Subject: Folding quadcopter frame for farm work

We supply small farms and spraying contractors. They want a light quadcopter for spot spraying, mapping and carrying goods that one person can take to the field in a car. Please design a folding agricultural quadcopter frame, complete with motors, propellers and flight controls. Customers add their own battery and tank. We expect to sell 200 a year.

It must carry 10 kg of load plus a 4 kg battery pack (12S, 44.4 V, 16 Ah, up to 100 mm high, with a plug rated 90 A and 180 A at peak). Pack and load brackets need a flat place of at least 140 x 280 mm. Fully loaded, it should hover for 10 minutes with a fifth of the charge left, and be able to lift 1.7 times its all-up weight. Without pack and load it may weigh 8.5 kg.

Folded, it must fit a space of 650 x 650 mm, 550 mm high. One person must fold and unfold it without tools, and no lead may need unplugging. The blades must not flap about in transport.

It lands on stubble and tracks at up to 0.5 m/s, so keep the propellers at least 400 mm above the ground. It works in rain, dust and spray mist, from 0 to 40 °C. Arms get broken: a dealer must be able to change one with hexagon keys and no soldering.

We aim at a works cost of 1,800 euros per frame, with no more than 30,000 euros for all tools together.

# The design

## What the field asks of the frame

I size at the mass limit: 8.5 kg of frame and 14 kg on board make 22.5 kg.

- **Hover:** 22.5 × 9.81 / 4 = 55 N a rotor.
- **Full thrust:** 117 N a rotor at 6,100 rpm. This loads the arms.
- **Touchdown:** 0.5 m/s stopped evenly in 6.9 mm of foam is 0.5² / (2 × 0.0069) = 18 m/s², or 28 m/s² with gravity. That is 630 N in all. If one side lands first, each of its two legs takes 315 N.

## Choosing the layout

| Question | Chosen | Alternative, and why it loses |
|---|---|---|
| Propeller | 600 mm, two folding blades | 500 mm needs about 600/500 = 1.2 times the power: 82 A, 9.4 minutes |
| Drive | Direct, 180 rpm/V | A belt or gear adds wear and a seal against spray |
| Fold | Down, about a level pin | Sideways, about an upright pin: lift tilts the pin, and wear becomes play at the rotor |
| Lock | Screw sleeve that stays on the arm | A loose locking pin gets lost |
| Arm tube | Drawn aluminium | Carbon saves about 0.3 kg over arms and legs, but costs more and the mass limit doesn't need it |
| Load | Tray between the legs | Under the centre plates, the pack's full landing load would pass through the laminate |

The rotors stand 550 mm from the centre. Neighbours are 778 mm apart, which leaves 178 mm between tips. The distance also suits stowing: the blades reach 276 mm from their pivots, and the fold lies 286 mm from the rotor axis. They therefore lie along the folding part of the arm, in a foam holder.

## An arm that lift holds shut

At full thrust the joint face sees 117 N × 0.291 m = 34 N m. The pivot lies 12.5 mm below the arm's axis, and the end faces meet above it. Lift therefore presses the joint closed. With about 30 mm between pivot and upper contact, the pivot screw would carry 1.1 kN if it worked alone: 45 MPa in double shear on its 4 mm shoulder. On the ground the sleeve holds the arm's own weight, under 3 N m, and about three times that in a hard landing.

The sleeve has an M40 x 1.5 thread. Five turns free it, then it slides on, 25.8 mm back in all, just clear of the 16 mm cup. Both hinge fittings are hard-anodised 7075, and an O-ring is meant to stop the sleeve from shaking loose, which a vibration test must show.

The tubes are 30 x 1 mm. The worst plain section is at the centre clamp's outer edge: 117 N × 395 mm / 639 mm³ = 72 MPa, against about 240 MPa yield. The hole for the clamp's dowel lies in the stretched lower wall. Its edge may see up to three times that stress. Swings from 0 to 216 MPa are more than 6061-T6 endures for long, so the dowel must move to the clamp's inner end, where bending fades, and fatigue there is to be tested. A 25 x 1 mm tube would see 106 MPa and bend 1.8 times as far.

Each stub is clamped between two plates 40 mm apart. A dowel there and another in the pod fix the rotor's radius and keep its axis upright.

## Motor and propeller

| | Needed | Available |
|---|---|---|
| Hover torque | 1.5 N m | 1.6 N m rated |
| Full-thrust torque | 3.2 N m | 3.2 N m at 61 A |
| Pack current, hover | 68 A | 90 A plug |

The hover current is 4 × 650 W / (44.4 V × 0.86), with 86 % assumed for motor and controller. The motor is a bought 62 x 15 mm stator and magnet ring. Two 698 bearings carry the shaft, and the lower one takes the thrust. Torque goes from magnet ring to bell to hub, so the shaft carries none.

At top speed each blade pulls an estimated 2 kN. Its 6 mm pin is held in the hub below and a strap above: 2,000 / (2 × 28.3) = 35 MPa in shear. A brass bush spreads the load in the nylon root. The eye round it is 16 mm high: at 12 mm it would bear 50 MPa, half the strength of moist nylon, and 16 mm brings that to 50 × 12 / 16 = 38 MPa. A wider eye would hit the hub's post, and its thicker wall could mould with voids. The taller eye lengthens the pin's span, which then bends at up to about 1 kN × 6.3 mm / 21.2 mm³ = 297 MPa, so the pulling tests must use the real pin and hub.

The speed controller sits under the motor in a finned pod, potted in silicone. Motor well and cover have drain holes.

## Standing on stubble

Four legs lean out 21.5° to two skids 536 mm apart. The legs are 25 x 1 mm tube. At the socket's mouth a 315 N foot load gives 315 × 135 mm / 435 mm³ = 98 MPa. Foam that stiffens as it squashes can double this to 196 MPa, against about 240 MPa yield, so drop tests must measure the peak. The feet of the skid fittings are rounded, so the 36 mm pads can squash 6.9 mm before metal touches the ground.

The tray is 1.9 mm sheet. Alone across the 288 mm between collars it would sag about 19 mm at touchdown (14 kg × 28 m/s² = 392 N). Two 20 x 20 x 1.5 mm angles carry it instead, at 46 MPa.

## Pieces for 200 frames and 30,000 euros of tools

The tool limit rules out die castings and a moulded canopy. Moulds go only where shape or number earns them.

| Pieces | Material | Process and what it asks |
|---|---|---|
| Canopy, skirt | ABS, 2 mm | Vacuum formed; 3° draft |
| Centre plates | Phenolic laminate, 5 mm | Routed; insulates below the power board |
| Clamps, leg fittings, pods, hubs, straps | 6061-T6 | Milled; cutter radii in inside corners |
| Stator carrier, bell | 6061-T6 | Turned, then milled |
| Hinge fittings | 7075-T6 | Turned, milled, hard anodised |
| Lock sleeve | 6061-T6 | Turned, hard anodised; thread cut 0.1 mm oversize for the coat |
| Arms, legs, skids, rails | 6061-T6 stock | Sawn, drilled where needed |
| Tray, bell cover | 6061-T6 sheet | Laser cut, flat |
| Blades, pod cover, lamp nose | Glass-filled PA6 | Injection moulded; 1,600 blades a year |
| Shaft | 303 stainless | Turned, ground |
| Power board, speed controllers | FR4 | Assembled circuit boards |
| Pads, blade holders | EVA foam | Cut |

Bearings, stators, magnet rings, screws, connectors, flight controller, receiver and satellite compass are bought.

## Leads through a folding joint

Each arm carries two 12 AWG leads in a braid and a throttle lead. Rubber inserts grip them on both sides of the hinge. Between these the leads are coiled, and the coil gives up the length that the fold takes. How many folds the leads last has still to be tried. Every arm has its own fuses and plug on the power board. The pack's leads lie side by side through one gland, so that their fields nearly cancel at the compass.

## Building it and changing an arm

Sockets, lower clamps and power board go on the lower plate, then legs, tray and skids. Arms are finished on the bench, then laid into their clamps from above. The upper plate follows, and the arms are plugged in through its opening. Then come the canopy, the propellers and the blade holders.

To change an arm, the dealer removes four canopy screws, sixteen upper-plate screws and four clamp screws, and pulls four plugs: the arm's two, the compass's and the receiver's.

## Check against the brief

| Target | Verdict |
|---|---|
| 10 kg load and 4 kg pack | To be tested; the estimated hover torque is only just inside the motor's rating, so its heat must be measured in a long hover at 40 °C |
| Hover 10 min, a fifth left | To be tested; 12.8 Ah / 68 A = 11.3 min |
| Lift 1.7 × weight | To be tested; about 1.9 at the plug's 180 A |
| Frame 8.5 kg | Estimated at 6.5 kg, perhaps 7.4 kg; to be weighed |
| Folded 650 x 650 x 550 mm | Met: within 575 x 575 x 480 mm, holders on |
| Flat place 140 x 280 mm | Met as drawn: 162 x 328 mm tray, screw heads 0.2 mm outside the area at each end. Their 0.25 mm play can use that up, so the screws must move out by 1 mm |
| Pack 100 mm high | Met: 123 mm under the gland; at 100 mm up, the leaning legs leave 250 mm between them for a 140 mm wide pack |
| Propellers 400 mm up | Met: about 460 mm at the lowest |
| Folding by hand, leads connected | No tools, no lead unplugged: met. Safe for the fingers: missed, as an arm that slips can crush one |
| Blades held in transport | Met: foam holders grip both blades near their tips, and the hinge by 2 mm a side |
| Touchdown at 0.5 m/s | Missed as drawn, at the lower plate's leg sockets. There 315 N × 149 mm = 47 N m a leg, over a socket's 42 mm width, bends the 5 mm laminate at about 270 MPa. Phenolic can't stand that, so metal spreaders must be added, then drop-tested one side first |
| Rain, dust, mist, 0 to 40 °C | To be tested |
| Arm change with hexagon keys | Met, without soldering, but the whole upper plate comes off |
| 1,800 and 30,000 euros | Not costed; drawn tube, formed canopy and milling from stock serve it, but pieces and tools must be quoted before release |

These weak spots remain. All but the third can hurt someone. Before release the first needs a hinge catch and the second an isolator within reach from outside the propellers, neither of which the model has yet, and the last must pass its tests. I accept the third, as the estimated lift is still above the 1.7 asked:

- The folded arm has no latch or buffer and must be lowered by hand. If it slips, it can crush a finger at the hinge, so a catch on top of the hinge must hold it up once the sleeve is back. Then one hand can take the pod before the other frees the arm from above, clear of the pinch. Its shape has still to be worked out: about 30 mm above the pivot it must hold 3 N m / 0.03 m = 100 N, and the locked sleeve leaves only 1.25 mm over the cup and nothing over the thread, so it must lie in a groove or reach over the sleeve.
- The battery plug is the only isolator, and a hand must reach in between the propellers to pull it.
- The plug, not the motors, limits a full climb.
- At top speed the blade roots still reach almost two fifths of the strength of moist nylon. Fatigue could tear one and throw the blade at someone, so moist, warm roots must hold 2 × 2 kN = 4 kN on a pulling rig, and others outlast several blade lives of repeated 2 kN pulls.

design.py (build123d, millimetres) builds the pieces and their assembly, and ends with product, the parts list, where each made piece names the folder of its shop programs. Its other words: bodies: what moves as one, the first standing still; joins: how the copies of a body hold; joints: a tree, each at 0 in the pose drawn; stops: copies that meet at the end of a range; cables: drawn only; order: each copy with the way it comes from, and how far; show: about six seconds of the product at work; carries: the load of its use; yearly: how many are made in a year; spec: the ratings, loads, sizes and flows of such a product; drives: what moves each axis; tools: tool points with their payload; balances: it walks, flies, swims or balances. Part 1 of 3:

FILE: design.py
"""Folding agricultural quadcopter: X layout, four direct-drive pods, battery tray, two skids. The nose points to -x."""
import functools
import math

from build123d import *


# ---- layout ----
ARM_Z = 420                     # arm axes above the floor
ARM_ANGLES = (45, 135, 225, 315)
ARM_HANDS = (1, -1, 1, -1)      # 1: the rotor turns clockwise, seen from above
ROTOR_R, JOINT_R = 550, 259     # rotor axis and the hinge's joint face, from the centre
FOLD = 95
TUBE_SEAT, TUBE_D, TUBE_HOLE_D = 30.1, 30, 3.2
TUBE_BORE = 28      # arms and legs are drawn aluminium tube, which is as stiff as carbon tube of the same wall
DOWEL_D, STUB_DOWEL_L, POD_DOWEL_L = 3, 8, 6        # a dowel in each tube clamp sets the rotor's radius, and its axis upright within 0.2 degrees
DOWEL_SEAT, DOWEL_HOLE, STUB_DOWEL_R, POD_DOWEL_X = DOWEL_D - 0.02, DOWEL_D + 0.03, 140, -92
GRIP_D, GRIP_L, GRIP_HOLES = TUBE_BORE + 1.8, 8, ((-7, 7.4), (7, 2.2))     # rubber inserts that grip an arm's leads; z and bore of each hole
CUTTER_R = 3.3                  # inside corners of milled pieces
M25_CLEAR, M3_CLEAR, M4_CLEAR = 2.9, 3.4, 4.5

# ---- canopy (z from the arm axes) ----
CANOPY_WALL, CANOPY_DRAFT, CANOPY_EDGE_R, CANOPY_CORNER_R = 2, 3, 9, 20
CANOPY_BASE, CANOPY_X, CANOPY_Y, CANOPY_CHAMFER = -75, 147.5, 140.5, 38.5       # plan at the foot of the forming tool
SHOULDER_IN = 60
SHOULDER_ARCS = ((55, 55, 35), (145, 35, 28))       # y, height in the middle, height at x = 150
BAND_X, BAND_TOP, BAND_END = 140.5, 46, 24
RIM_Z, TONGUE_Z, TRIM_R = -45, -68, 4
TONGUE = ((60, RIM_Z), (60, -58), (46, TONGUE_Z))                   # y, z: front and rear
SKIRT = ((41, -33), (47, -26), (102, -26), (110, RIM_Z))            # x, z: the sides, cut up for the legs
GROMMET_HOLE, GROMMET_D, SEAM = 36, 46, 0.3     # canopy and skirt part at the height of the arm axes
LUG_BACK = CANOPY_Y - CANOPY_WALL + CANOPY_BASE * math.tan(math.radians(CANOPY_DRAFT)) - 0.08       # the wall's inside at the seam, less the cement
LUG_FRONT, LUG_SCREW_R, CANOPY_LUG_W, CANOPY_LUG_H, INSERT_D, INSERT_L = 123.5, 128.5, 18, 14, 4, 6
CORNER_R = (CANOPY_X + CANOPY_Y - CANOPY_CHAMFER) / math.sqrt(2) + CANOPY_BASE * math.tan(math.radians(CANOPY_DRAFT))

# ---- centre frame ----
PLATE_T, PLATE_GAP = 5, 40
LOWER_PLATE, UPPER_PLATE, PLATE_CORNER = (133, 133), (118, 122), 162
OPENING, FLOOR_T = (82, 70, 89, 10), 2      # x, y, corner, radius: open in the upper plate, a thin floor in the lower
CLAMP_R, SADDLE_X, SADDLE_T, CLAMP_W, SPINE_W, CLAMP_SCREW_Y, CLAMP_GAP = 125, 25, 10, 46, 27, 19, 0.6
CLAMP_RS, CLAMP_L = (CLAMP_R - SADDLE_X, CLAMP_R + SADDLE_X), 2 * SADDLE_X + SADDLE_T
PLATE_SCREW_Y, PLATE_TAP, KEY_HOLE, HEAD_HOLE, HEAD_DEPTH = 11.5, 6, 6.5, 6, 3.5
PDB_X, PDB_Y, PDB_CORNER, PDB_LIFT, BOARD_T = 70, 52, 64, 12, 1.6
PDB_HOLES = [(x, y) for x in (-54, 54) for y in (-28, 28)]
GLAND_X, GLAND_D, GLAND_L, LEAD_D, LEAD_Y = 60, 25, 26, 6.5, 5.5      # the pack's leads lie close together, so that their fields cancel
PDB_LEADS, PDB_LEAD_HOLE, PDB_AUX, SOCKET_PIN_R, XT60_PITCH = ((GLAND_X, -LEAD_Y), (GLAND_X, LEAD_Y)), 5, (-56, -12), 48.6, 7.2
PDB_Z = FLOOR_T - PLATE_GAP / 2 - PLATE_T + PDB_LIFT
FC_SIZE, PAD_T = (60, 40, 18), 3
PH_W, PH_H, PH_WALL, PH_NOSE, PH_HEAD = 9.9, 4.5, 0.6, 5, 2     # JST PH, four ways

# ---- landing gear ----
LEG_X, LEG_LEAN, LEG_SEAT, LEG_D, LEG_BORE, FITTING_D = 67, 21.5, 25.1, 25, 23, 29
SKID_Y, SKID_L, SKID_D, SKID_WALL, SKID_SEAT = 268, 496, 15.875, 1.5, 16
PAD_D, PAD_L, PAD_X, CAP_D, CAP_L, CAP_END = 36, 100, 184, 19, 16, 2
SKID_Z = PAD_D / 2
SIN, COS = math.sin(math.radians(LEG_LEAN)), math.cos(math.radians(LEG_LEAN))
LEG_TOP = (ARM_Z - PLATE_GAP / 2 - PLATE_T - SKID_Z) / COS      # along the leg, from the skid's axis to the lower plate
SLIT, SLIT_SAW, LUG_W, LUG_OUT, PINCH_R = 1.2, 50, 10, 22, 18.6
SOCKET_L, SOCKET_FLOOR, SOCKET_FLANGE, SOCKET_W, SOCKET_IN, SOCKET_LUG = 36, 9, 10.5, 42, 16, 13
SOCKET_SCREWS, SOCKET_TAP = [(x, y) for x in (-17.5, 17.5) for y in (-8, 7)], 8.5
COLLAR_AT, COLLAR_L, COLLAR_LUG_W, COLLAR_SCREW_Z = 238, 18, 8, 4.5
TAB_W, TAB_T, TAB_L, TAB_SCREW, TAB_REACH = 12, 5, 26, 20, 41
TEE_TOP, TEE_BOTTOM, TEE_FLOOR, TEE_LUG, TEE_SPOT = 28, -10.5, 10, 9, 12.5
TEE_FOOT_R = 19     # the rounded foot leaves the pads 6.9 of stroke
TRAY_X, TRAY_Y, TRAY_T, TRAY_NOTCH = 81, 164, 1.9, 19
RAIL_W, RAIL_T, RAIL_L = 20, 1.5, 306       # two angles under the tray carry its load to the collars
TAB_Z = SKID_Z + (COLLAR_AT + COLLAR_L / 2) * COS - FITTING_D / 2 * SIN
TRAY_Z = TAB_Z + RAIL_T
TRAY_SCREW_Y = SKID_Y - (COLLAR_AT + COLLAR_L / 2) * SIN - FITTING_D / 2 * COS - TAB_SCREW
STRAP_X, STRAP_Y, STRAP_W, STRAP_T, STRAP_SLOT = 42, 66, 20, 1.5, (24, 4)

# ---- arm hinge (x from the joint face) ----
HINGE_D, INNER_L, OUTER_L = 34, 51, 62
FLANGE_D, FLANGE_T, THREAD_D, THREAD_PITCH, THREAD_L, RELIEF_D, RELIEF_L = 43, 4, 40, 1.5, 10, 37.6, 2.5      # M40 x 1.5
THREAD_END = RELIEF_L - THREAD_L
THREAD_ALLOWANCE = 0.1      # the sleeve's thread is cut this much larger, as room for its hard coat
INNER_SEAT, INNER_BORE, INNER_WEB = -14, 27, 4
INNER_BOLT_X, OUTER_BOLT_X, CROSS_SPOT, SPOT_D = -37, 48.5, 16.6, 7
SPIGOT_D, SPIGOT_BORE, SPIGOT_L, SPIGOT_Z = 33.8, 28.6, 7, 0
PIVOT_X, PIVOT_Z, PIVOT_D, LUG_R, HINGE_LUG_W = 5, -12.5, 4, 4, 9.8
WAY_D, WAY_Z, WAY_CHAMFER, CUP_CHAMFER, HEEL_R = 22.5, -5, 1, 0.6, 6
CUP_D, CUP_L, CUP_BORE, CUP_DEPTH, CUP_FLAT, FORK_W, FORK_DEPTH = 38, 16, 34.1, 7.5, -17.4, 10, 10
OUTER_SEAT, OUTER_WAY, OUTER_WAY_Z, PIVOT_L, PIVOT_HEAD_Y = 13, 21, 4, 16, 7.9
SLEEVE_D, SLEEVE_FRONT, SLEEVE_LIP, SLEEVE_BORE, SLEEVE_CLEAR = 45, -9.7, 4, 34.3, 40.5
O_RING, SLEEVE_MOUTH = (37, 2), 40.7      # squeezed 22 % in the thread's relief, it keeps the sleeve from shaking loose
STUB_START = 90

# ---- pod (from the rotor axis, level with the arm's axis) ----
POD_D, POD_TOP, POD_BOTTOM, NECK_X, NECK_W, NECK_BLEND = 70, 12.5, -17, -100, 38, 30
BED_END, BED_R, EAR_XS, EAR_Y, EAR_OUT, EAR_T = -38, 9.525, (-90, -80), 22.2, 25.8, 8
MOTOR_Z, MOTOR_WELL, PILOT_D, PILOT_H, MOTOR_PCD = 8, 64, 24, 2, 32
FIN_PITCH, FIN_GAP, FIN_DEPTH, FIN_TOP = 4.2, 2.4, 2, -8
CAP_TOP, CAP_GAP, CAP_FRONT, CAP_R, CAP_EAR, CAP_FIN_Y, CAP_FIN_Z = 17.5, 0.4, -35.5, 12, 5, 14.5, 7
CAP_FINS = [-69 + FIN_PITCH * i for i in range(8)]
BAY_D, BAY_TOP, ESC_Z, ESC_D, ESC_SCREW_R, ESC_SCREW_ANGLES = 58, 4, 2, 56, 24.5, (75, 135, 225, 285)
PASSAGE_X, PASSAGE_W, PASSAGE_TOP, PHASE_R, PHASE_ANGLES, PHASE_HOLE = -46, 30, -4.5, 24.5, (-36, 0, 36), 4
FET_X, POWER_PADS, SIGNAL_PADS, LAMP_PADS = 13, (-22.5, 4), (-20.6, -10.8), (14, -20.5)     # on the speed controller
CHOKE, CONVERTER, PROCESSOR = (0.3, 21.6, 4.2, 3.2), (-6, 21.9, 5, 1.9), (-8.7, 0, 7.2, 1.6)     # x, y, side and height
THERMAL_PAD, CAN_D, CANS = (9, 34, 2.5), 10, ((-8.6, 13.6), (-8.6, -10.6), (-5.9, -21))
POTTING_Z = PASSAGE_TOP + 0.5       # the passage's roof dams the potting, which is poured with the pod upside down
TAIL_RING = (29, 3)     # stretched on the tube, it keeps dirt out of the clamp's mouth
LAMP_WAY, LAMP_W, LAMP_H = (5, 3.6), 16, 8
DRAIN_D, DRAIN_Z = 2.5, MOTOR_Z + 1.4       # rain leaves the motor's well and the cover by drain holes
BEVEL, BEVEL_W, BEVEL_H, TAIL_R = 30, 2.3, 4, 2.5
COVER_T, COVER_BOTTOM, COVER_SCREWS = 2, -25, [(x, s * y) for x, y in ((-88, 13.6), (29.1, 10.6)) for s in (1, -1)]
NOSE_X, NOSE_SIDE, NOSE_W, NOSE_TOP, NOSE_WALL, NOSE_SCREWS = 45, 40, 44, 3, 1.6, ((36.4, 14.5), (36.4, -14.5))

# ---- motor: 62 x 15 stator, 24 slots, 28 poles; inside ----
STATOR_Z, STATOR_H, STATOR_D, STATOR_BORE, SLOTS, POLES = 16, 15, 62, 40, 24, 28
BEARING_D, BEARING_W, BEARING_ZS, SHAFT_D, RACE_D = 19, 6, (11, 26), 8, 11.4       # 698
BEARING_SEAT, FLOATING_SEAT, JOURNAL_D = BEARING_D - 0.01, BEARING_D + 0.02, SHAFT_D + 0.002       # M7, G7 and js5, for bearings with C3 clearance
PRELOAD_WASHER = (18.6, 14.5, 1)        # 1.8 high when free: it lifts the upper outer ring with 30 N while that ring's retaining compound cures
PRELOAD_Z = BEARING_ZS[1] - PRELOAD_WASHER[2]
SPACER_L, SPACER_BORE = BEARING_ZS[1] - BEARING_ZS[0] - BEARING_W, 8.1
CARRIER_FOOT, CARRIER_TOP, CARRIER_BORE, CARRIER_HOLE, CARRIER_HOLE_PCD, CARRIER_TAP = 44, 32, 16.5, 7, 30, 8
BELL_D, RING_BORE, RING_Z, BELL_Z, BELL_WEB, BELL_TOP, BELL_HUB_D = 69, 66.4, 13.5, 33.5, 35, 38, 28
VENTS, VENT_W, VENT_Z, VENT_HOLE, VENT_PCD = 12, 8, 36.5, 7, 50
BELL_COVER_D, BELL_COVER_T, SHAFT_HEAD, SHAFT_HEAD_H, RETAINER_T, RETAINER_BORE = 70, 1.9, 11, 4, 1.5, 4.2

# ---- propeller ----
HUB_Z, HUB_D, HUB_W, HUB_BASE, HUB_SEAT, HUB_PCD, POST_Y, POST_D = BELL_TOP + BELL_COVER_T, 28, 15, 5.5, 7.5, 20, 11.2, 5.8
BLADE_Y, PIN_D, PIN_L, PIN_STAND, ROOT_D, ROOT_T = 24, 6, 26, 2.5, 19, 16
BUSH_D, BUSH_BORE = 10, PIN_D + 0.03     # moulded in; at top speed the eye round it bears 38 MPa (12 high, it would bear 50, half the strength of moist nylon)
WASHER_D, WASHER_T, ROOT_PLAY = 14, 0.5, 0.1        # the root lies between two flat washers, which hold its pitch
FRICTION_RING, FRICTION_GAP, FRICTION_BORE = (6, 2), 1.5, 11        # squeezed 25 %, it lifts the root against the strap with 80 N, as the thrust does
PIN_SEAT, PIN_POCKET_D, PIN_POCKET = PIN_D - 0.03, PIN_D + 0.04, 2.8      # pressed into the hub and close in the strap: both ends take the blade's 2 kN
HUB_STRAP_T, HUB_STRAP_W, STRAP_CHAMFER, STRAP_EYE = 4.5, 14, 0.8, 6
BLADE_SWING = {-1: 206, 1: 209.2}      # a blade swings from stowed until its trailing or leading edge meets the post
WASHER_Z = HUB_SEAT + ROOT_PLAY
BLADE_Z, RING_SEAT = WASHER_Z + WASHER_T + ROOT_T / 2, WASHER_Z - FRICTION_GAP
POST_H = WASHER_Z + 2 * WASHER_T + ROOT_T       # the strap seats on the posts, so its screws don't pinch the blades
TOE_IN, BLADE_EDGE, CONING = 1.5, 0.9, 1.9
SHANK_EDGE, SHANK_L = 4.5, 40       # toward the root the aerofoil fills out to a flat shank
# distance from the pivot, leading edge, trailing edge, pitch in degrees, thickness
BLADE_ROWS = ((5.5, 7.2, -7.2, 0, 5.2), (10, 10.5, -12.5, 1.5, 5.2), (16, 12.5, -17, 8, 5.2), (27, 15.5, -24.5, 16, 4.9), (44, 16.5, -28.5, 20, 4.3),
              (100, 16, -27.5, 16, 3.8), (160, 14.5, -24, 11.5, 3.1), (230, 10.5, -19.5, 8.5, 2.3), (262, 6.5, -16, 7.5, 1.9),
              (272, 2.5, -13, 7.2, 1.6), (276, -2, -9, 7, 1.2))
HOLDER_X, HOLDER_T, HOLDER_LEAN, HOLDER_SLOT = 305, 16, 4, (18.2, 63, 31, 3.2)        # slot: across, up, length, width
HOLDER_OUTLINE, HOLDER_TEETH, HOLDER_BORE = ((31, -13), (43, 25), (39, 88)), 7.5, 30        # the bore grips the hinge by 2 a side
HOLDER_MOUTH = ((14.5, 0), (14.5, -6), (22.5, -14))     # its lead-in spreads the jaws
HOLDER_NOTCHES, NOTCH_REACH = ((40, 7), (90 - HOLDER_LEAN, 5), (140, 7)), 25       # direction and width; the middle one keys on the cross bolt's head


def polar(r, degrees):
    return r * math.cos(math.radians(degrees)), r * math.sin(math.radians(degrees))


def spot(place):
    return place.position.X, place.position.Y


def mirrored(points):
    """A half outline and its mirror image about the second axis."""
    return [*points, *((-u, v) for u, v in reversed(points))]


def near(shapes, *places, within=0.2):
    """The corners of a sketch that lie at these places."""
    return [v for v in shapes if any(math.dist((v.X, v.Y), p) < within for p in places)]


def on_circle(shapes, r):
    return [v for v in shapes if abs(math.hypot(v.X, v.Y) - r) < 0.01 and abs(v.Y) > 0.01]


UP, DOWN = (Align.CENTER, Align.CENTER, Align.MIN), (Align.CENTER, Align.CENTER, Align.MAX)


def turned(profile, axis=Axis.Z):
    """A body of revolution: (radius, z) about Z, or (x, radius) about X."""
    with BuildPart(mode=Mode.PRIVATE) as body:
        with BuildSketch(Plane.XZ if axis == Axis.Z else Plane.XY):
            Polygon(*profile, align=None)
        revolve(axis=axis)
    return body.part


def rod(d, start, end):
    start, end = Vector(start), Vector(end)
    return Solid.make_cylinder(d / 2, (end - start).length, Plane(start, z_dir=end - start))


# ================================ canopy and centre frame ================================

def roof_arc(y, middle, end):
    with BuildSketch(Plane.XZ.offset(-y), mode=Mode.PRIVATE) as section:
        with BuildLine():
            ThreePointArc((-150, end), (0, middle), (150, end))
            Polyline((150, end), (150, CANOPY_BASE), (-150, CANOPY_BASE), (-150, end))
        make_face()
    return section.sketch


@functools.cache
def canopy_form(inset):
    """The canopy as a solid: two crowned shoulders and the lower band between them."""
    with BuildPart() as shoulder:
        with BuildSketch(Plane.XY.offset(CANOPY_BASE)):
            Polygon(*mirrored([(CANOPY_X, SHOULDER_IN), (CANOPY_X, CANOPY_Y - CANOPY_CHAMFER), (CANOPY_X - CANOPY_CHAMFER, CANOPY_Y)]), align=None)
            fillet(vertices(), CANOPY_CORNER_R)
            if inset:
                offset(amount=-inset)
        extrude(amount=140, taper=CANOPY_DRAFT)
        loft([roof_arc(y, middle - inset, end - inset) for y, middle, end in SHOULDER_ARCS], ruled=True, mode=Mode.INTERSECT)
        crown = max(faces().filter_by(lambda f: f.normal_at().Z > 0.8), key=lambda f: f.area)
        fillet(crown.edges(), CANOPY_EDGE_R - inset)
    foot = BAND_X - inset
    eave, end = foot - (BAND_END - CANOPY_BASE) * math.tan(math.radians(CANOPY_DRAFT)), BAND_END - 0.7 * inset
    with BuildPart() as form:
        with BuildSketch(Plane.XZ):
            with BuildLine():
                ThreePointArc((-eave, end), (0, BAND_TOP - inset), (eave, end))
                Polyline((eave, end), (foot, CANOPY_BASE), (-foot, CANOPY_BASE), (-eave, end))
            make_face()
            fillet(vertices().filter_by(lambda v: v.Y > 0), CANOPY_EDGE_R - inset)
        extrude(amount=SHOULDER_IN + 24, both=True)
        add([shoulder.part, shoulder.part.mirror(Plane.XZ)])
    return form.part


def grommet_place(angle):
    """On the canopy's corner face, z pointing out of it."""
    return Rot(0, 0, angle) * Pos(CORNER_R, 0, 0) * Rot(0, 90 - CANOPY_DRAFT, 0)


def canopy_shell(keep):
    """The part of the formed shell that lies above or below the seam, notched for the grommets."""
    outside, inside = canopy_form(0), canopy_form(CANOPY_WALL)
    with BuildPart(mode=Mode.PRIVATE) as shell:
        add(outside)
        add(inside, mode=Mode.SUBTRACT)
        split(bisect_by=Plane.XY.offset(SEAM / 2 if keep == Keep.TOP else -SEAM / 2), keep=keep)
        with PolarLocations(CORNER_R, 4, ARM_ANGLES[0]):
            Cylinder(GROMMET_HOLE / 2, 12, rotation=(0, 90, 0), mode=Mode.SUBTRACT)
    return shell.part


def make_canopy():      # four screws from below hold it; with it off, every plug and fuse is in reach
    shell = canopy_shell(Keep.TOP)
    with BuildPart() as canopy:
        add(shell)
    return canopy.part


def make_canopy_skirt():
    shell = canopy_shell(Keep.BOTTOM)
    with BuildPart() as skirt:
        add(shell)
        with BuildSketch(Plane.YZ):     # rim, with a tongue at each end
            Polygon(*mirrored([(160, -90), (160, RIM_Z), *TONGUE]), align=None)
            fillet(near(vertices(), *mirrored(TONGUE[:1])), TRIM_R)
        extrude(amount=160, both=True, mode=Mode.SUBTRACT)
        with BuildSketch(Plane.XZ.offset(120), Plane.XZ.offset(-145)):      # sides
            Polygon(*mirrored([(SKIRT[-1][0], RIM_Z - 5), *reversed(SKIRT)]), align=None)
            fillet(near(vertices(), *mirrored(SKIRT[1:3])), TRIM_R)
        extrude(amount=25, mode=Mode.SUBTRACT)
    return skirt.part


def lug_outline(low, high):
    """(y, z) from the screw's axis and the seam; the back leans with the wall."""
    front, back, lean = LUG_FRONT - LUG_SCREW_R, LUG_BACK - LUG_SCREW_R, math.tan(math.radians(CANOPY_DRAFT))
    return [(front, low), (back - low * lean, low), (back - high * lean, high), (front, high)]


def wall_lug(low, high, bore):      # cemented to the middle of each wall
    with BuildPart() as lug:
        with BuildSketch(Plane.YZ):
            Polygon(*lug_outline(low, high), align=None)
        extrude(amount=CANOPY_LUG_W / 2, both=True)
        Cylinder(bore / 2, 2 * PLATE_GAP, mode=Mode.SUBTRACT)
    return lug.part


def make_canopy_lug():
    return wall_lug(0, CANOPY_LUG_H, INSERT_D)


def make_skirt_lug():
    return wall_lug(-PLATE_GAP / 2, 0, M3_CLEAR)


CLAMP_SCREWS = [spot(Rot(0, 0, a) * Pos(r, y)) for a in ARM_ANGLES for r in CLAMP_RS for y in (-CLAMP_SCREW_Y, CLAMP_SCREW_Y)]
PLATE_SCREWS = [spot(Rot(0, 0, a) * Pos(r, y)) for a in ARM_ANGLES for r in CLAMP_RS for y in (-PLATE_SCREW_Y, PLATE_SCREW_Y)]
CANOPY_SCREWS = [polar(LUG_SCREW_R, 90 * i) for i in range(4)]
LEG_PLACES = [(turn, x) for turn in (0, 180) for x in (-LEG_X, LEG_X)]
PLATE_SOCKET_SCREWS = [spot(Rot(0, 0, turn) * Pos(x + u, SKID_Y - LEG_TOP * SIN + v)) for turn, x in LEG_PLACES for u, v in SOCKET_SCREWS]


def octagon(x, y, corner, radius):
    with BuildSketch(mode=Mode.PRIVATE) as outline:
        Rectangle(2 * x, 2 * y)
        Rectangle(2 * corner, 2 * corner, rotation=45, mode=Mode.INTERSECT)
        fillet(vertices(), radius)
    return outline.sketch


def make_lower_plate():
    with BuildPart() as plate:
        with BuildSketch():
            add(octagon(*LOWER_PLATE, PLATE_CORNER, 10))
            for places, d in (([*PLATE_SCREWS, *PLATE_SOCKET_SCREWS, *PDB_HOLES, *CANOPY_SCREWS], M3_CLEAR), ([(GLAND_X, 0)], GLAND_D + 0.3)):
                with Locations(*places):
                    Circle(d / 2, mode=Mode.SUBTRACT)
        extrude(amount=PLATE_T)
        with BuildSketch(Plane.XY.offset(FLOOR_T)):
            add(octagon(*OPENING))
        extrude(amount=PLATE_T, mode=Mode.SUBTRACT)
    return plate.part


def make_upper_plate():
    with BuildPart() as plate:
        with BuildSketch():
            add(octagon(*UPPER_PLATE, PLATE_CORNER, 10))
            add(octagon(*OPENING), mode=Mode.SUBTRACT)
            with Locations([p for p in PLATE_SOCKET_SCREWS if abs(p[1]) < UPPER_PLATE[1]]):     # a key reaches the legs' screws
                Circle(KEY_HOLE / 2, mode=Mode.SUBTRACT)
            with Locations(*PLATE_SCREWS):
                Circle(M3_CLEAR / 2, mode=Mode.SUBTRACT)
        extrude(amount=PLATE_T)
    return plate.part


CLAMP_HOLES = [(x, y) for x in (-SADDLE_X, SADDLE_X) for y in (-CLAMP_SCREW_Y, CLAMP_SCREW_Y)]
CLAMP_TAPS = [(x, y) for x in (-SADDLE_X, SADDLE_X) for y in (-PLATE_SCREW_Y, PLATE_SCREW_Y)]
CLAMP_DOWEL = (STUB_DOWEL_R - CLAMP_R, 0)


def clamp_half(*holes):         # two saddles on a spine, which passes the arm's moment to the plates as push and pull
    with BuildPart() as clamp:
        with BuildSketch(Plane.XY.offset(CLAMP_GAP / 2)):
            Rectangle(CLAMP_L, CLAMP_W)
            with GridLocations(0, SPINE_W + CLAMP_W, 1, 2):
                RectangleRounded(CLAMP_L - 2 * SADDLE_T, CLAMP_W, 6.5, mode=Mode.SUBTRACT)
        extrude(amount=(PLATE_GAP - CLAMP_GAP) / 2)
        add(rod(TUBE_SEAT, (-CLAMP_L, 0, 0), (CLAMP_L, 0, 0)), mode=Mode.SUBTRACT)
        for places, d, depth in (*holes, (CLAMP_TAPS, 3, PLATE_TAP + 1)):
            with Locations([(x, y, PLATE_GAP / 2) for x, y in places]):
                Cylinder(d / 2, depth, align=DOWN, mode=Mode.SUBTRACT)
    return clamp.part


def make_lower_clamp():
    return clamp_half((CLAMP_HOLES, 3, PLATE_GAP), ([CLAMP_DOWEL], DOWEL_SEAT, PLATE_GAP))


def make_upper_clamp():
    return clamp_half((CLAMP_HOLES, M3_CLEAR, PLATE_GAP), (CLAMP_HOLES, HEAD_HOLE, HEAD_DEPTH))


def make_power_board():
    with BuildPart() as board:
        with BuildSketch():
            add(octagon(PDB_X, PDB_Y, PDB_CORNER, 3))
            pins = [spot(Rot(0, 0, a) * Pos(SOCKET_PIN_R, s * XT60_PITCH / 2)) for a in ARM_ANGLES for s in (-1, 1)]
            for places, d in ((PDB_HOLES, 3.2), (PDB_LEADS, PDB_LEAD_HOLE), (pins, 2.7)):
                with Locations(*places):
                    Circle(d / 2, mode=Mode.SUBTRACT)
        extrude(amount=BOARD_T)
    return board.part


def make_damping_pad():
    with BuildPart() as pad:
        with BuildSketch():
            RectangleRounded(FC_SIZE[0] - 4, FC_SIZE[1] - 4, 3)
        extrude(amount=PAD_T)
    return pad.part


# ================================ landing gear ================================
# The leg fittings have z up along the leg and y outward.

def pinch_ring(lug_w, turn=0):
    """The outline of a leg fitting: a ring with a lug for its pinch screw."""
    with BuildSketch(mode=Mode.PRIVATE) as ring:
        Circle(FITTING_D / 2)
        Rectangle(lug_w, LUG_OUT, align=(Align.CENTER, Align.MIN))
        fillet(on_circle(vertices(), FITTING_D / 2), CUTTER_R)
        fillet(vertices().group_by(Axis.Y)[-1], 1.5)
    return ring.sketch.rotate(Axis.Z, turn)


def saw_slit(plane, start, end):
    """What a slitting saw takes out between two places of its centre."""
    with BuildPart(mode=Mode.PRIVATE) as slit:
        with BuildSketch(plane):
            SlotCenterPoint(((start[0] + end[0]) / 2, (start[1] + end[1]) / 2), end, SLIT_SAW)
        extrude(amount=SLIT / 2, both=True)
    return slit.part


SAW_R = LEG_SEAT / 2 - 4 + SLIT_SAW / 2     # the saw's centre, from the leg's axis
SOCKET_SAW_Z, TEE_SAW_Z = 7 - SOCKET_L, TEE_TOP - 1


def make_leg_socket():
    top = Plane((0, 0, 0), x_dir=(1, 0, 0), z_dir=(0, SIN, COS))
    with BuildPart() as socket:
        with BuildSketch(Plane.XY.offset(-SOCKET_FLANGE)):
            with Locations((0, (FITTING_D / 2 + 0.5 - SOCKET_IN) / 2)):
                RectangleRounded(SOCKET_W, FITTING_D / 2 + 0.5 + SOCKET_IN, 3)
        extrude(amount=20)
        split(bisect_by=top, keep=Keep.BOTTOM)
        with Locations((0, 0, -SOCKET_FLANGE)):
            Cylinder(FITTING_D / 2, SOCKET_L - SOCKET_FLANGE, align=DOWN)
        with BuildSketch(Plane.XY.offset(-SOCKET_L)):
            add(pinch_ring(LUG_W))
        extrude(amount=SOCKET_LUG)
        add(turned([(0, -SOCKET_FLOOR), (0, -SOCKET_L), (LEG_SEAT / 2 + 0.4, -SOCKET_L), (LEG_SEAT / 2, 0.4 - SOCKET_L), (LEG_SEAT / 2, -SOCKET_FLOOR)]), mode=Mode.SUBTRACT)
        add(saw_slit(Plane.YZ, (SAW_R, -SOCKET_L - 20), (SAW_R, SOCKET_SAW_Z)), mode=Mode.SUBTRACT)
        z = SOCKET_LUG / 2 - SOCKET_L
        add([rod(M3_CLEAR, (0, PINCH_R, z), (9, PINCH_R, z)), rod(3, (0, PINCH_R, z), (-9, PINCH_R, z))], mode=Mode.SUBTRACT)
        for x, y in SOCKET_SCREWS:      # the outer pair runs through
            with Locations(top.location * Pos(x, y)):
                Cylinder(1.5, 14 if y > 0 else SOCKET_TAP + 1.5, align=DOWN, mode=Mode.SUBTRACT)
    return socket.part


def tab_point(along, below=0):
    """A place (y, z) on the collar's level tab, measured inward from the ring's top edge."""
    return -FITTING_D / 2 - along * COS - below * SIN, COLLAR_L / 2 + along * SIN - below * COS


def collar_plan():
    with BuildSketch(mode=Mode.PRIVATE) as plan:
        add(pinch_ring(COLLAR_LUG_W))
        Rectangle(TAB_W, TAB_REACH, align=(Align.CENTER, Align.MAX))
        fillet([v for v in on_circle(vertices(), FITTING_D / 2) if v.Y < 0], CUTTER_R)
    return plan.sketch


def make_leg_collar():
    with BuildPart() as collar:
        with BuildSketch(Plane.XY.offset(-COLLAR_L / 2)):
            add(collar_plan())
            Circle(LEG_SEAT / 2, mode=Mode.SUBTRACT)
            Rectangle(SLIT, 30, align=(Align.CENTER, Align.MIN), mode=Mode.SUBTRACT)
        extrude(amount=30)
        with BuildSketch(Plane.YZ):
            Polygon((-16, -COLLAR_L / 2), (30, -COLLAR_L / 2), (30, COLLAR_L / 2), tab_point(0), tab_point(TAB_L), tab_point(TAB_L, TAB_T), tab_point(11, TAB_T), align=None)
            fillet(near(vertices(), tab_point(11, TAB_T)), 5)
        extrude(amount=20, both=True, mode=Mode.INTERSECT)
        add(rod(M4_CLEAR, (0, *tab_point(TAB_SCREW, -1)), (0, *tab_point(TAB_SCREW, TAB_T + 1))), mode=Mode.SUBTRACT)
        for z in (-COLLAR_SCREW_Z, COLLAR_SCREW_Z):
            add([rod(M25_CLEAR, (0, PINCH_R, z), (9, PINCH_R, z)), rod(2.5, (0, PINCH_R, z), (-9, PINCH_R, z))], mode=Mode.SUBTRACT)
    return collar.part


def make_skid_tee():
    with BuildPart() as tee:
        with Locations((0, 0, TEE_TOP)):
            Cylinder(FITTING_D / 2, TEE_TOP - TEE_BOTTOM + 1, align=DOWN)
        with BuildSketch(Plane.YZ):     # foot
            with Locations((0, TEE_BOTTOM + TEE_FOOT_R)):
                Circle(TEE_FOOT_R)
                Rectangle(2 * TEE_FOOT_R, TEE_TOP, align=(Align.CENTER, Align.MIN))
        extrude(amount=FITTING_D, both=True, mode=Mode.INTERSECT)
        with BuildSketch(Plane.XY.offset(TEE_TOP)):
            add(pinch_ring(LUG_W, 90))
        extrude(amount=-TEE_LUG)
        add(turned([(0, TEE_FLOOR), (LEG_SEAT / 2, TEE_FLOOR), (LEG_SEAT / 2, TEE_TOP - 0.4), (LEG_SEAT / 2 + 0.4, TEE_TOP), (0, TEE_TOP)]), mode=Mode.SUBTRACT)
        add(saw_slit(Plane.XZ, (-SAW_R, TEE_TOP + 20), (-SAW_R, TEE_SAW_Z)), mode=Mode.SUBTRACT)
        z = TEE_TOP - TEE_LUG / 2
        add([rod(M3_CLEAR, (-PINCH_R, 0, z), (-PINCH_R, 9, z)), rod(3, (-PINCH_R, 0, z), (-PINCH_R, -9, z))], mode=Mode.SUBTRACT)
        add(rod(SKID_SEAT, (-20, 0, 0), (20, 0, 0)), mode=Mode.SUBTRACT)
        add([rod(M3_CLEAR, (0, 0, 0), (0, 20, 0)), rod(3, (0, 0, 0), (0, -20, 0)), rod(6.5, (0, TEE_SPOT, 0), (0, 20, 0))], mode=Mode.SUBTRACT)
    return tee.part


def tube(d, bore, length):
    with BuildPart() as piece:
        with BuildSketch(Plane.YZ):
            Circle(d / 2)
            Circle(bore / 2, mode=Mode.SUBTRACT)
        extrude(amount=length)
    return piece.part


LEG_L = round(LEG_TOP - SOCKET_FLOOR - TEE_FLOOR, 1)


def make_leg_tube():
    return tube(LEG_D, LEG_BORE, LEG_L)


def make_skid():
    blank = tube(SKID_D, SKID_D - 2 * SKID_WALL, SKID_L)
    with BuildPart() as skid:
        add(blank)
        add([rod(M3_CLEAR, (SKID_L / 2 + x, -10, 0), (SKID_L / 2 + x, 10, 0)) for x in (-LEG_X, LEG_X)], mode=Mode.SUBTRACT)
    return skid.part


PAD_BORE = 15     # grips the skid


def make_skid_pad():        # firm EVA
    return tube(PAD_D, PAD_BORE, PAD_L)


def make_tray():
    with BuildPart() as tray:
        with BuildSketch():
            RectangleRounded(2 * TRAY_X, 2 * TRAY_Y, 6)
            with GridLocations(2 * LEG_X, 2 * (SKID_Y - (TRAY_Z - SKID_Z) * SIN / COS), 2, 2):      # clears the legs
                Circle(TRAY_NOTCH, mode=Mode.SUBTRACT)
            with GridLocations(2 * LEG_X, 2 * TRAY_SCREW_Y, 2, 2):
                Circle(M4_CLEAR / 2, mode=Mode.SUBTRACT)
            with GridLocations(2 * STRAP_X, 2 * STRAP_Y, 2, 2):
                SlotOverall(*STRAP_SLOT, mode=Mode.SUBTRACT)
        extrude(amount=TRAY_T)
    return tray.part


def make_tray_rail():       # along x from its middle; its web hangs on the side toward the tray's centre
    with BuildPart() as rail:
        with BuildSketch(Plane.YZ):
            Rectangle(RAIL_W, RAIL_T, align=(Align.MIN, Align.MIN))
            Rectangle(RAIL_T, RAIL_W, align=(Align.MIN, Align.MIN))
        extrude(amount=RAIL_L / 2, both=True)
        with Locations([(s * TRAY_SCREW_Y, RAIL_W / 2) for s in (-1, 1)]):
            Cylinder(M4_CLEAR / 2, 4 * RAIL_T, mode=Mode.SUBTRACT)
    return rail.part


# ================================ folding arm ================================

STUB_L = JOINT_R + INNER_SEAT - STUB_START
TUBE_END = BED_END - BED_R
ARM_L = round(ROTOR_R + TUBE_END - JOINT_R - OUTER_SEAT - 0.1, 1)
STUB_HOLE, ARM_HOLE = JOINT_R + INNER_BOLT_X - STUB_START, OUTER_BOLT_X - OUTER_SEAT
STUB_DOWEL, ARM_DOWEL = STUB_DOWEL_R - STUB_START, ROTOR_R + POD_DOWEL_X - JOINT_R - OUTER_SEAT


def drilled_tube(length, bolt, dowel):      # one jig drills both holes, and the hinge is bonded on with the tube pinned in it
    blank = tube(TUBE_D, TUBE_BORE, length)
    with BuildPart() as piece:
        add(blank)
        with Locations((bolt, 0, 0)):
            Cylinder(TUBE_HOLE_D / 2, 40, mode=Mode.SUBTRACT)
        with Locations((dowel, 0, 0)):
            Cylinder(DOWEL_HOLE / 2, 20, align=DOWN, mode=Mode.SUBTRACT)
    return piece.part


def make_stub_tube():
    return drilled_tube(STUB_L, STUB_HOLE, STUB_DOWEL)


def make_arm_tube():
    return drilled_tube(ARM_L, ARM_HOLE, ARM_DOWEL)


def mouth(fitting):
    """The rim of the opening that was just cut in a hinge fitting's joint face."""
    return fitting.edges(Select.LAST).filter_by(lambda e: all(abs(p.X) < 1e-4 for p in e.positions([0, 0.5, 1])))


def cross_hole(x):
    """Through a hinge fitting and its tube, with seats for the bolt's head and nut."""
    return [rod(TUBE_HOLE_D, (x, 0, -20), (x, 0, 20)), *(rod(SPOT_D, (x, 0, s * CROSS_SPOT), (x, 0, s * 20)) for s in (-1, 1))]


def make_inner_hinge():
    r, flange, reach = HINGE_D / 2, -THREAD_L - FLANGE_T, PIVOT_X + LUG_R
    with BuildPart() as hinge:
        add(turned([(-INNER_L, TUBE_SEAT / 2 + 0.5), (0.5 - INNER_L, TUBE_SEAT / 2), (INNER_SEAT, TUBE_SEAT / 2), (INNER_SEAT, INNER_BORE / 2), (-INNER_WEB, INNER_BORE / 2),
                    (-INNER_WEB, 0), (reach, 0), (reach, SPIGOT_D / 2), (0, SPIGOT_D / 2), (0, THREAD_D / 2 - 1), (-1, THREAD_D / 2), (THREAD_END, THREAD_D / 2),
                    (THREAD_END, RELIEF_D / 2), (-THREAD_L, RELIEF_D / 2), (-THREAD_L, FLANGE_D / 2 - 0.5), (-THREAD_L - 0.5, FLANGE_D / 2),
                    (flange + 0.5, FLANGE_D / 2), (flange, FLANGE_D / 2 - 0.5), (flange, r), (0.4 - INNER_L, r), (-INNER_L, r - 0.4)], Axis.X))
        with BuildSketch(Plane.YZ):     # all but the lug goes from under the spigot
            with Locations((0, SPIGOT_Z)):
                Rectangle(50, 25, align=(Align.CENTER, Align.MAX))
            with Locations((0, PIVOT_Z + LUG_R)):
                Rectangle(HINGE_LUG_W, 15, align=(Align.CENTER, Align.MAX), mode=Mode.SUBTRACT)
        extrude(amount=reach, mode=Mode.SUBTRACT)
        with BuildSketch(Plane.YZ.offset(SPIGOT_L)):
            with Locations((0, SPIGOT_Z)):
                Rectangle(50, 25, align=(Align.CENTER, Align.MIN))
        extrude(amount=reach, mode=Mode.SUBTRACT)
        with BuildSketch(Plane.YZ):
            Circle(SPIGOT_BORE / 2)
            with Locations((0, SPIGOT_Z)):
                Rectangle(50, 25, align=(Align.CENTER, Align.MIN), mode=Mode.INTERSECT)
        extrude(amount=reach, mode=Mode.SUBTRACT)
        with BuildSketch(Plane.YZ):     # cable way
            Circle(WAY_D / 2)
            with Locations((0, WAY_Z)):
                Rectangle(50, 25, align=(Align.CENTER, Align.MIN), mode=Mode.INTERSECT)
            fillet(vertices().group_by(Axis.Y)[0], CUTTER_R)
        extrude(amount=-INNER_WEB, mode=Mode.SUBTRACT)
        chamfer(mouth(hinge), WAY_CHAMFER)
        with BuildSketch(Plane.XZ):     # the lug's round nose
            with Locations((PIVOT_X, PIVOT_Z)):
                Rectangle(LUG_R + 1, 2 * LUG_R + 2, align=(Align.MIN, Align.CENTER))
            with Locations((PIVOT_X, PIVOT_Z - 0.2)):
                SlotOverall(2 * LUG_R + 0.4, 2 * LUG_R, rotation=90, mode=Mode.SUBTRACT)
        extrude(amount=HINGE_LUG_W, both=True, mode=Mode.SUBTRACT)
        add(rod(PIVOT_D, (PIVOT_X, -10, PIVOT_Z), (PIVOT_X, 10, PIVOT_Z)), mode=Mode.SUBTRACT)
        add(cross_hole(INNER_BOLT_X), mode=Mode.SUBTRACT)
    return hinge.part


def make_outer_hinge():
    r = HINGE_D / 2
    with BuildPart() as hinge:
        add(turned([(0, 0), (OUTER_SEAT, 0), (OUTER_SEAT, TUBE_SEAT / 2), (OUTER_L - 0.5, TUBE_SEAT / 2), (OUTER_L, TUBE_SEAT / 2 + 0.5), (OUTER_L, r - 0.5), (OUTER_L - 0.5, r),
                    (CUP_L, r), (CUP_L, CUP_D / 2), (0.4, CUP_D / 2), (0, CUP_D / 2 - 0.4)], Axis.X))
        with BuildSketch(Plane.YZ):     # takes the spigot
            Circle(CUP_BORE / 2)
            Rectangle(CUP_BORE, 10, align=(Align.CENTER, Align.MAX))
            with Locations((0, WAY_Z)):
                Rectangle(50, 25, align=(Align.CENTER, Align.MIN), mode=Mode.INTERSECT)
            fillet(vertices().group_by(Axis.Y)[0], CUTTER_R)
        extrude(amount=CUP_DEPTH, mode=Mode.SUBTRACT)
        chamfer(mouth(hinge), CUP_CHAMFER)
        with BuildSketch(Plane.YZ):     # fork
            with Locations((0, -10)):
                SlotOverall(30, FORK_W, rotation=90)
        extrude(amount=FORK_DEPTH, mode=Mode.SUBTRACT)
        add(rod(OUTER_WAY, (0, 0, OUTER_WAY_Z), (OUTER_SEAT + 1, 0, OUTER_WAY_Z)), mode=Mode.SUBTRACT)
        with BuildSketch(Plane.XZ):     # the heel swings past the joint face
            Polygon((-1, 0), (-1, -25), (CUP_L + 1, -25), (CUP_L + 1, CUP_FLAT), (0, CUP_FLAT), (0, 0), align=None)
            fillet(near(vertices(), (0, CUP_FLAT)), HEEL_R)
            with Locations(Pos(PIVOT_X, PIVOT_Z) * Rot(0, 0, FOLD - 90) * Pos(0, -PIVOT_X)):      # folded, this land lies flat on that face, inside the thread
                Rectangle(2 * (CUP_L - PIVOT_X), 5, align=(Align.CENTER, Align.MAX))
        extrude(amount=25, both=True, mode=Mode.SUBTRACT)
        add([rod(d, (PIVOT_X, y0, PIVOT_Z), (PIVOT_X, y1, PIVOT_Z)) for d, y0, y1 in ((PIVOT_D, -PIVOT_L / 2, 20), (6.5, PIVOT_HEAD_Y, 20), (3, 0, -20))], mode=Mode.SUBTRACT)
        add(cross_hole(OUTER_BOLT_X), mode=Mode.SUBTRACT)
    return hinge.part


SLEEVE_BACK = CUP_L + SLEEVE_LIP
SLEEVE_RUN = OUTER_BOLT_X - 2.75 - SLEEVE_BACK     # unscrewed, it slides back against the cross bolt's head


def make_lock_sleeve():     # knurled outside; its lip draws the cup against the joint face
    r = SLEEVE_D / 2
    with BuildPart() as sleeve:
        add(turned([(SLEEVE_FRONT, SLEEVE_MOUTH / 2 + 0.4), (SLEEVE_FRONT + 0.7, SLEEVE_MOUTH / 2), (THREAD_END, SLEEVE_MOUTH / 2), (THREAD_END + 0.35, THREAD_D / 2),
                    (1, THREAD_D / 2), (1, SLEEVE_CLEAR / 2), (CUP_L, SLEEVE_CLEAR / 2), (CUP_L, SLEEVE_BORE / 2),
                    (SLEEVE_BACK, SLEEVE_BORE / 2), (SLEEVE_BACK, r - 1.5), (SLEEVE_BACK - 1.5, r), (SLEEVE_FRONT + 0.8, r), (SLEEVE_FRONT, r - 0.8)], Axis.X))
    return sleeve.part


def make_blade_holder():        # firm EVA
    across, up, length, width = HOLDER_SLOT
    with BuildPart() as holder:
        with BuildSketch():
            Polygon(*mirrored(HOLDER_OUTLINE), align=None)
            fillet(vertices().filter_by(lambda v: v.Y > 0), 10)
            fillet(near(vertices(), *mirrored(HOLDER_OUTLINE[:1])), 6)
            Circle(HOLDER_BORE / 2, mode=Mode.SUBTRACT)
            for angle, wide in HOLDER_NOTCHES:
                with Locations(polar(NOTCH_REACH / 2, angle)):
                    RectangleRounded(NOTCH_REACH, wide, 1.7, rotation=angle, mode=Mode.SUBTRACT)
            Polygon(*mirrored(HOLDER_MOUTH[::-1]), align=None, mode=Mode.SUBTRACT)
            with Locations((-across, up), (across, up)):
                SlotOverall(length, width, mode=Mode.SUBTRACT)
                with Locations((0, width / 2)), GridLocations(HOLDER_TEETH, 0, 4, 1):      # teeth that grip the blade
                    SlotOverall(6, width, rotation=90, mode=Mode.SUBTRACT)
        extrude(amount=HOLDER_T)
    return holder.part


# ================================ pod ================================

def pear(d, tail, width, blend, corner):
    """The pod's plan: a disc that blends into its neck."""
    with BuildSketch(mode=Mode.PRIVATE) as plan:
        Circle(d / 2)
        Rectangle(-tail, width, align=(Align.MAX, Align.CENTER))
        fillet(on_circle(vertices(), d / 2), blend)
        fillet(vertices().group_by(Axis.X)[0], corner)
    return plan.sketch


def pod_plan(inset=0):
    return pear(POD_D - 2 * inset, NECK_X + inset, NECK_W - 2 * inset, NECK_BLEND + inset, TAIL_R - inset)


def eared_neck(front):
    """The neck's plan with the ears of the tube clamp."""
    x0, x1 = EAR_XS[0] - 4, EAR_XS[1] + 4
    with BuildSketch(mode=Mode.PRIVATE) as plan:
        with Locations((NECK_X, 0)):
            Rectangle(front - NECK_X, NECK_W, align=(Align.MIN, Align.CENTER))
        with Locations(((x0 + x1) / 2, 0)):
            RectangleRounded(x1 - x0, 2 * EAR_OUT, 3.4)
        fillet(near(vertices(), *((x, s * NECK_W / 2) for x in (x0, x1) for s in (1, -1))), CUTTER_R)
        fillet(vertices().group_by(Axis.X)[0], TAIL_R)
    return plan.sketch


def tube_bed():
    with BuildPart(mode=Mode.PRIVATE) as bed:
        add(rod(TUBE_SEAT, (NECK_X - 1, 0, 0), (BED_END, 0, 0)))
        fillet(edges().sort_by(Axis.X)[-1], BED_R)
    return bed.part


EAR_SCREWS = [(x, s * EAR_Y) for x in EAR_XS for s in (1, -1)]
MOTOR_SCREWS = [polar(MOTOR_PCD / 2, 45 + 90 * i) for i in range(4)]
ESC_SCREWS = [polar(ESC_SCREW_R, a) for a in ESC_SCREW_ANGLES]
PHASE_PADS = [polar(PHASE_R, a) for a in PHASE_ANGLES]
COVER_TAP, COVER_DRILL = 5.5, 7


@functools.cache
def fin_gaps():
    """(x, y, direction of the outward normal) of each gap between the cooling fins."""
    outline = pod_plan().wire()
    count, gaps = round(outline.length / FIN_PITCH), []
    for i in range(count):
        p, t = outline.position_at(i / count), outline.tangent_at(i / count)
        if -71 < p.X < 15 and p.Y > 0:
            normal = math.degrees(math.atan2(t.Y, t.X)) % 180 + (90 if t.X * t.Y >= 0 else -90)
            gaps += [(p.X, p.Y, normal), (p.X, -p.Y, -normal)]
    return sorted(gaps, key=lambda g: (g[1] > 0, g[0] * g[1] / abs(g[1])))


def bay_roof():
    """The bay's plan between the bosses of the speed controller."""
    with BuildSketch(mode=Mode.PRIVATE) as plan:
        Circle(BAY_D / 2)
        for a in ESC_SCREW_ANGLES:
            with Locations(polar(ESC_SCREW_R + 5, a)):
                SlotCenterToCenter(10, 6.5, rotation=a, mode=Mode.SUBTRACT)
        fillet(on_circle(vertices(), BAY_D / 2), 2.5)
    return plan.sketch


def make_pod_base():
    gaps, plan, ears, bed, roof = fin_gaps(), pod_plan(), eared_neck(-60), tube_bed(), bay_roof()
    with BuildPart() as base:
        extrude(plan, amount=POD_BOTTOM + BEVEL_H)
        extrude(faces().sort_by(Axis.Z)[0], amount=BEVEL_H, taper=BEVEL)
        with BuildSketch(Plane.XY.offset(FIN_TOP)):     # gaps between the cooling fins
            for x, y, normal in gaps:
                with Locations((x, y)):
                    SlotOverall(2 * FIN_DEPTH, FIN_GAP, rotation=normal)
        extrude(amount=-12, mode=Mode.SUBTRACT)
        extrude(ears, amount=-EAR_T)
        Cylinder(POD_D / 2, POD_TOP, rotation=(0, 0, 180), align=UP)
        add(bed, mode=Mode.SUBTRACT)
        with Locations((0, 0, MOTOR_Z)):
            Cylinder(MOTOR_WELL / 2, POD_TOP, align=UP, mode=Mode.SUBTRACT)
            Cylinder(PILOT_D / 2, PILOT_H + 0.3, align=DOWN, mode=Mode.SUBTRACT)
        with Locations((0, 0, ESC_Z)):      # bay of the speed controller
            Cylinder(BAY_D / 2, 30, align=DOWN, mode=Mode.SUBTRACT)
        with BuildSketch(Plane.XY.offset(ESC_Z)):
            add(roof)
        extrude(amount=BAY_TOP - ESC_Z, mode=Mode.SUBTRACT)
        with BuildSketch(Plane.XY.offset(PASSAGE_TOP)):
            with Locations((PASSAGE_X, 0)):
                RectangleRounded(30, PASSAGE_W, 6.5, align=(Align.MIN, Align.CENTER))
        extrude(amount=-20, mode=Mode.SUBTRACT)
        with BuildSketch(Plane.YZ.offset(BAY_D / 2 - 2)):       # way of the lamp's lead
            with Locations((0, POD_BOTTOM)):
                Rectangle(LAMP_WAY[0], 2 * LAMP_WAY[1])
        extrude(amount=10, mode=Mode.SUBTRACT)
        for places, d in ((EAR_SCREWS, 3), (ESC_SCREWS, 2.5), (PHASE_PADS, PHASE_HOLE), (MOTOR_SCREWS, M3_CLEAR)):
            with Locations(*places):
                Cylinder(d / 2, 24, mode=Mode.SUBTRACT)
        with Locations([(x, y, BAY_TOP) for x, y in MOTOR_SCREWS]):
            Cone(3.4, 1.7, 1.7, align=UP, mode=Mode.SUBTRACT)
        with Locations([(x, y, POD_BOTTOM) for x, y in COVER_SCREWS]):
            Cylinder(1.25, COVER_DRILL, align=UP, mode=Mode.SUBTRACT)
        with Locations((POD_DOWEL_X, 0)):
            Cylinder(DOWEL_SEAT / 2, -POD_BOTTOM, align=DOWN, mode=Mode.SUBTRACT)
        add(rod(DRAIN_D, (0, -POD_D, DRAIN_Z), (0, POD_D, DRAIN_Z)), mode=Mode.SUBTRACT)
    return base.part


def make_pod_cap():
    ears, bed = eared_neck(CAP_FRONT), tube_bed()
    with BuildPart() as cap:
        with BuildSketch(Plane.YZ.offset(NECK_X - 1)):
            Polygon(*mirrored([(EAR_OUT + 1, CAP_GAP), (EAR_OUT + 1, CAP_EAR), (NECK_W / 2, CAP_EAR), (NECK_W / 2, CAP_TOP)]), align=None)
            fillet(vertices().group_by(Axis.Y)[-1], CAP_R)
        extrude(amount=CAP_FRONT - NECK_X + 2)
        extrude(ears, amount=CAP_TOP, mode=Mode.INTERSECT)
        add(bed, mode=Mode.SUBTRACT)
        with BuildSketch(Plane.XY.offset(CAP_FIN_Z)):
            with Locations([(x, s * (CAP_FIN_Y + 5)) for x in CAP_FINS for s in (1, -1)]):
                SlotOverall(10, FIN_GAP, rotation=90)
        extrude(amount=CAP_TOP, mode=Mode.SUBTRACT)
        with Locations(*EAR_SCREWS):
            Cylinder(M3_CLEAR / 2, 24, mode=Mode.SUBTRACT)
    return cap.part


def nose_plan(inset=0):
    with BuildSketch(mode=Mode.PRIVATE) as plan:
        side = NOSE_W / 2 - inset
        with BuildLine():
            ThreePointArc((NOSE_SIDE - inset, -side), (NOSE_X - inset, 0), (NOSE_SIDE - inset, side))
            Polyline((NOSE_SIDE - inset, side), (15, side), (15, -side), (NOSE_SIDE - inset, -side))
        make_face()
        fillet([v for v in vertices() if v.X > 20], 3.5 - inset)
    return plan.sketch


def belly(inset, top):
    """The swelling of the pod's cover: its sides slope at 45 degrees."""
    low, shift = COVER_BOTTOM + inset, 1.4 * inset
    sections = [Plane.XY.offset(z) * pear(2 * (28 - step), -80 + step, 2 * (15 - step), NECK_BLEND + step, 11 - step)
                for z in (top, low) for step in [POD_BOTTOM - COVER_T - z + shift]]
    return Solid.make_loft([s.wire() for s in sections], ruled=True)

def make_pod_cover():
    plan, nose, swelling, room = pod_plan(BEVEL_W), nose_plan(), belly(0, POD_BOTTOM - COVER_T), belly(COVER_T, POD_BOTTOM)
    with BuildPart() as cover:
        with BuildSketch(Plane.XY.offset(POD_BOTTOM)):
            add([plan, nose])
            with Locations(*COVER_SCREWS):
                Circle(M25_CLEAR / 2, mode=Mode.SUBTRACT)
            with Locations(*NOSE_SCREWS):
                Circle(1.2, mode=Mode.SUBTRACT)
        extrude(amount=-COVER_T)
        add(swelling)
        add(room, mode=Mode.SUBTRACT)
        Cylinder(DRAIN_D / 2, -COVER_BOTTOM, align=DOWN, mode=Mode.SUBTRACT)
    return cover.part


def nose_body(inset=0):
    """The nose as a solid; its back is hollowed to the pod's ring."""
    plan, height = nose_plan(inset), NOSE_TOP - POD_BOTTOM - inset
    with BuildPart(mode=Mode.PRIVATE) as body:
        with BuildSketch(Plane.XY.offset(POD_BOTTOM)):
            add(plan)
        extrude(amount=height, taper=1.5)
        fillet(edges().group_by(Axis.Z)[-1], 2.4 - inset)
        with Locations((0, 0, POD_BOTTOM)):
            Cone(POD_D / 2 + 0.1, POD_D / 2 + 0.5, NOSE_TOP - POD_BOTTOM, align=UP, mode=Mode.SUBTRACT)
    return body.part


def make_pod_nose():
    outside, room = nose_body(), nose_body(NOSE_WALL)
    with BuildPart() as nose:
        add(outside)
        add(room, mode=Mode.SUBTRACT)
        with BuildSketch(Plane.YZ.offset(NOSE_SIDE)):       # lamp window
            with Locations((0, POD_BOTTOM)):
                Trapezoid(LAMP_W + 1, LAMP_H, 87, align=(Align.CENTER, Align.MIN))
        extrude(amount=10, mode=Mode.SUBTRACT)
        with Locations([(x, y, POD_BOTTOM) for x, y in NOSE_SCREWS]):
            Cone(2, 2.2, NOSE_TOP - POD_BOTTOM - 1, align=UP)
            Cone(0.9, 0.84, 6, align=UP, mode=Mode.SUBTRACT)
    return nose.part


def make_esc_board():
    with BuildPart() as board:
        with BuildSketch():
            Circle(ESC_D / 2)
            for places, d in ((ESC_SCREWS, 2.7), (PHASE_PADS, 3), ([(POWER_PADS[0], s * POWER_PADS[1]) for s in (-1, 1)], 3.75)):
                with Locations(*places):
                    Circle(d / 2, mode=Mode.SUBTRACT)
        extrude(amount=BOARD_T)
    return board.part


def make_potting():     # it seals both sides of the speed controller and its solder joints, and leads heat to the pod
    roof = bay_roof()
    with BuildPart() as potting:
        with BuildSketch(Plane.XY.offset(POTTING_Z)):
            Circle(BAY_D / 2)
            with Locations(*CANS):
                Circle(CAN_D / 2, mode=Mode.SUBTRACT)
        extrude(amount=ESC_Z - POTTING_Z)
        with BuildSketch(Plane.XY.offset(ESC_Z)):
            add(roof)
            with Locations((FET_X, 0)):
                RectangleRounded(*THERMAL_PAD[:2], 2, mode=Mode.SUBTRACT)
        extrude(amount=BAY_TOP - ESC_Z)
        for places, d, depth in (([(0, 0)], ESC_D, BOARD_T), (ESC_SCREWS, 4.5, BOARD_T + 2.5)):
            with Locations([(x, y, ESC_Z) for x, y in places]):
                Cylinder(d / 2, depth, align=DOWN, mode=Mode.SUBTRACT)
        for x, y, side, high in (CHOKE, CONVERTER, PROCESSOR):      # it flows round the flatter parts too
            with Locations((x, y, ESC_Z - BOARD_T)):
                Box(side, side, high, align=DOWN, mode=Mode.SUBTRACT)
    return potting.part


# ================================ motor ================================

# places and floors of the lightening holes: every second one stops above a motor screw
CARRIER_HOLES = [([polar(CARRIER_HOLE_PCD / 2, start + 90 * i) for i in range(4)], floor) for start, floor in ((0, MOTOR_Z + 2), (45, MOTOR_Z + CARRIER_TAP + 4))]
HUB_SCREWS = [polar(HUB_PCD / 2, 45 + 90 * i) for i in range(4)]


def make_stator_carrier():
    low, seat, floating, r = MOTOR_Z - PILOT_H, BEARING_SEAT / 2, FLOATING_SEAT / 2, STATOR_BORE / 2 - 0.02
    with BuildPart() as carrier:
        add(turned([(seat + 0.4, low), (PILOT_D / 2 - 0.35, low), (PILOT_D / 2 - 0.05, low + 0.3), (PILOT_D / 2 - 0.05, MOTOR_Z), (CARRIER_FOOT / 2, MOTOR_Z), (CARRIER_FOOT / 2, STATOR_Z), (r, STATOR_Z),
                    (r, CARRIER_TOP - 0.6), (r - 0.6, CARRIER_TOP), (floating + 0.3, CARRIER_TOP), (floating, CARRIER_TOP - 0.3), (floating, PRELOAD_Z), (CARRIER_BORE / 2, PRELOAD_Z),
                    (CARRIER_BORE / 2, BEARING_ZS[0] + BEARING_W), (seat, BEARING_ZS[0] + BEARING_W), (seat, low + 0.4)]))
        for places, floor in CARRIER_HOLES:
            with Locations([(x, y, floor) for x, y in places]):
                Cylinder(CARRIER_HOLE / 2, CARRIER_TOP, align=UP, mode=Mode.SUBTRACT)
        with Locations([(x, y, MOTOR_Z) for x, y in MOTOR_SCREWS]):
            Cylinder(1.5, CARRIER_TAP + 1.5, align=UP, mode=Mode.SUBTRACT)
    return carrier.part


def make_motor_bell():
    r, spigot = BELL_D / 2, RING_BORE / 2 - 0.03
    with BuildPart() as bell:
        add(turned([(SHAFT_D / 2, CARRIER_TOP), (RACE_D / 2, CARRIER_TOP), (RACE_D / 2, BELL_Z), (BELL_HUB_D / 2, BELL_Z), (BELL_HUB_D / 2 + 1.5, BELL_WEB), (spigot - 1.7, BELL_WEB),
                    (spigot - 1.7, CARRIER_TOP), (spigot - 0.3, CARRIER_TOP), (spigot, CARRIER_TOP + 0.3), (spigot, BELL_Z), (r, BELL_Z), (r, BELL_TOP), (SHAFT_D / 2 + 0.3, BELL_TOP), (SHAFT_D / 2, BELL_TOP - 0.3)]))
        with BuildSketch(Plane.XY.offset(VENT_Z)):      # fan channels under the cover
            with PolarLocations(VENT_PCD / 2 + 10, VENTS):
                SlotCenterToCenter(20, VENT_W)
        extrude(amount=5, mode=Mode.SUBTRACT)
        with Locations((0, 0, BELL_TOP)):
            with PolarLocations(VENT_PCD / 2, VENTS):
                Cylinder(VENT_HOLE / 2, 8, mode=Mode.SUBTRACT)
            with Locations(*HUB_SCREWS):
                Cylinder(1.5, 12, mode=Mode.SUBTRACT)
    return bell.part


def make_bell_cover():
    with BuildPart() as cover:
        with BuildSketch():
            Circle(BELL_COVER_D / 2)
            Circle(SHAFT_HEAD / 2 + 0.15, mode=Mode.SUBTRACT)
            with Locations(*HUB_SCREWS):
                Circle(M3_CLEAR / 2, mode=Mode.SUBTRACT)
        extrude(amount=BELL_COVER_T)
    return cover.part


SHAFT_END, SHAFT_PRESS, SHAFT_TAP = BEARING_ZS[0] + 0.5, 0.04, 9        # it ends inside the lower bearing, so that the retaining ring bears on the inner ring
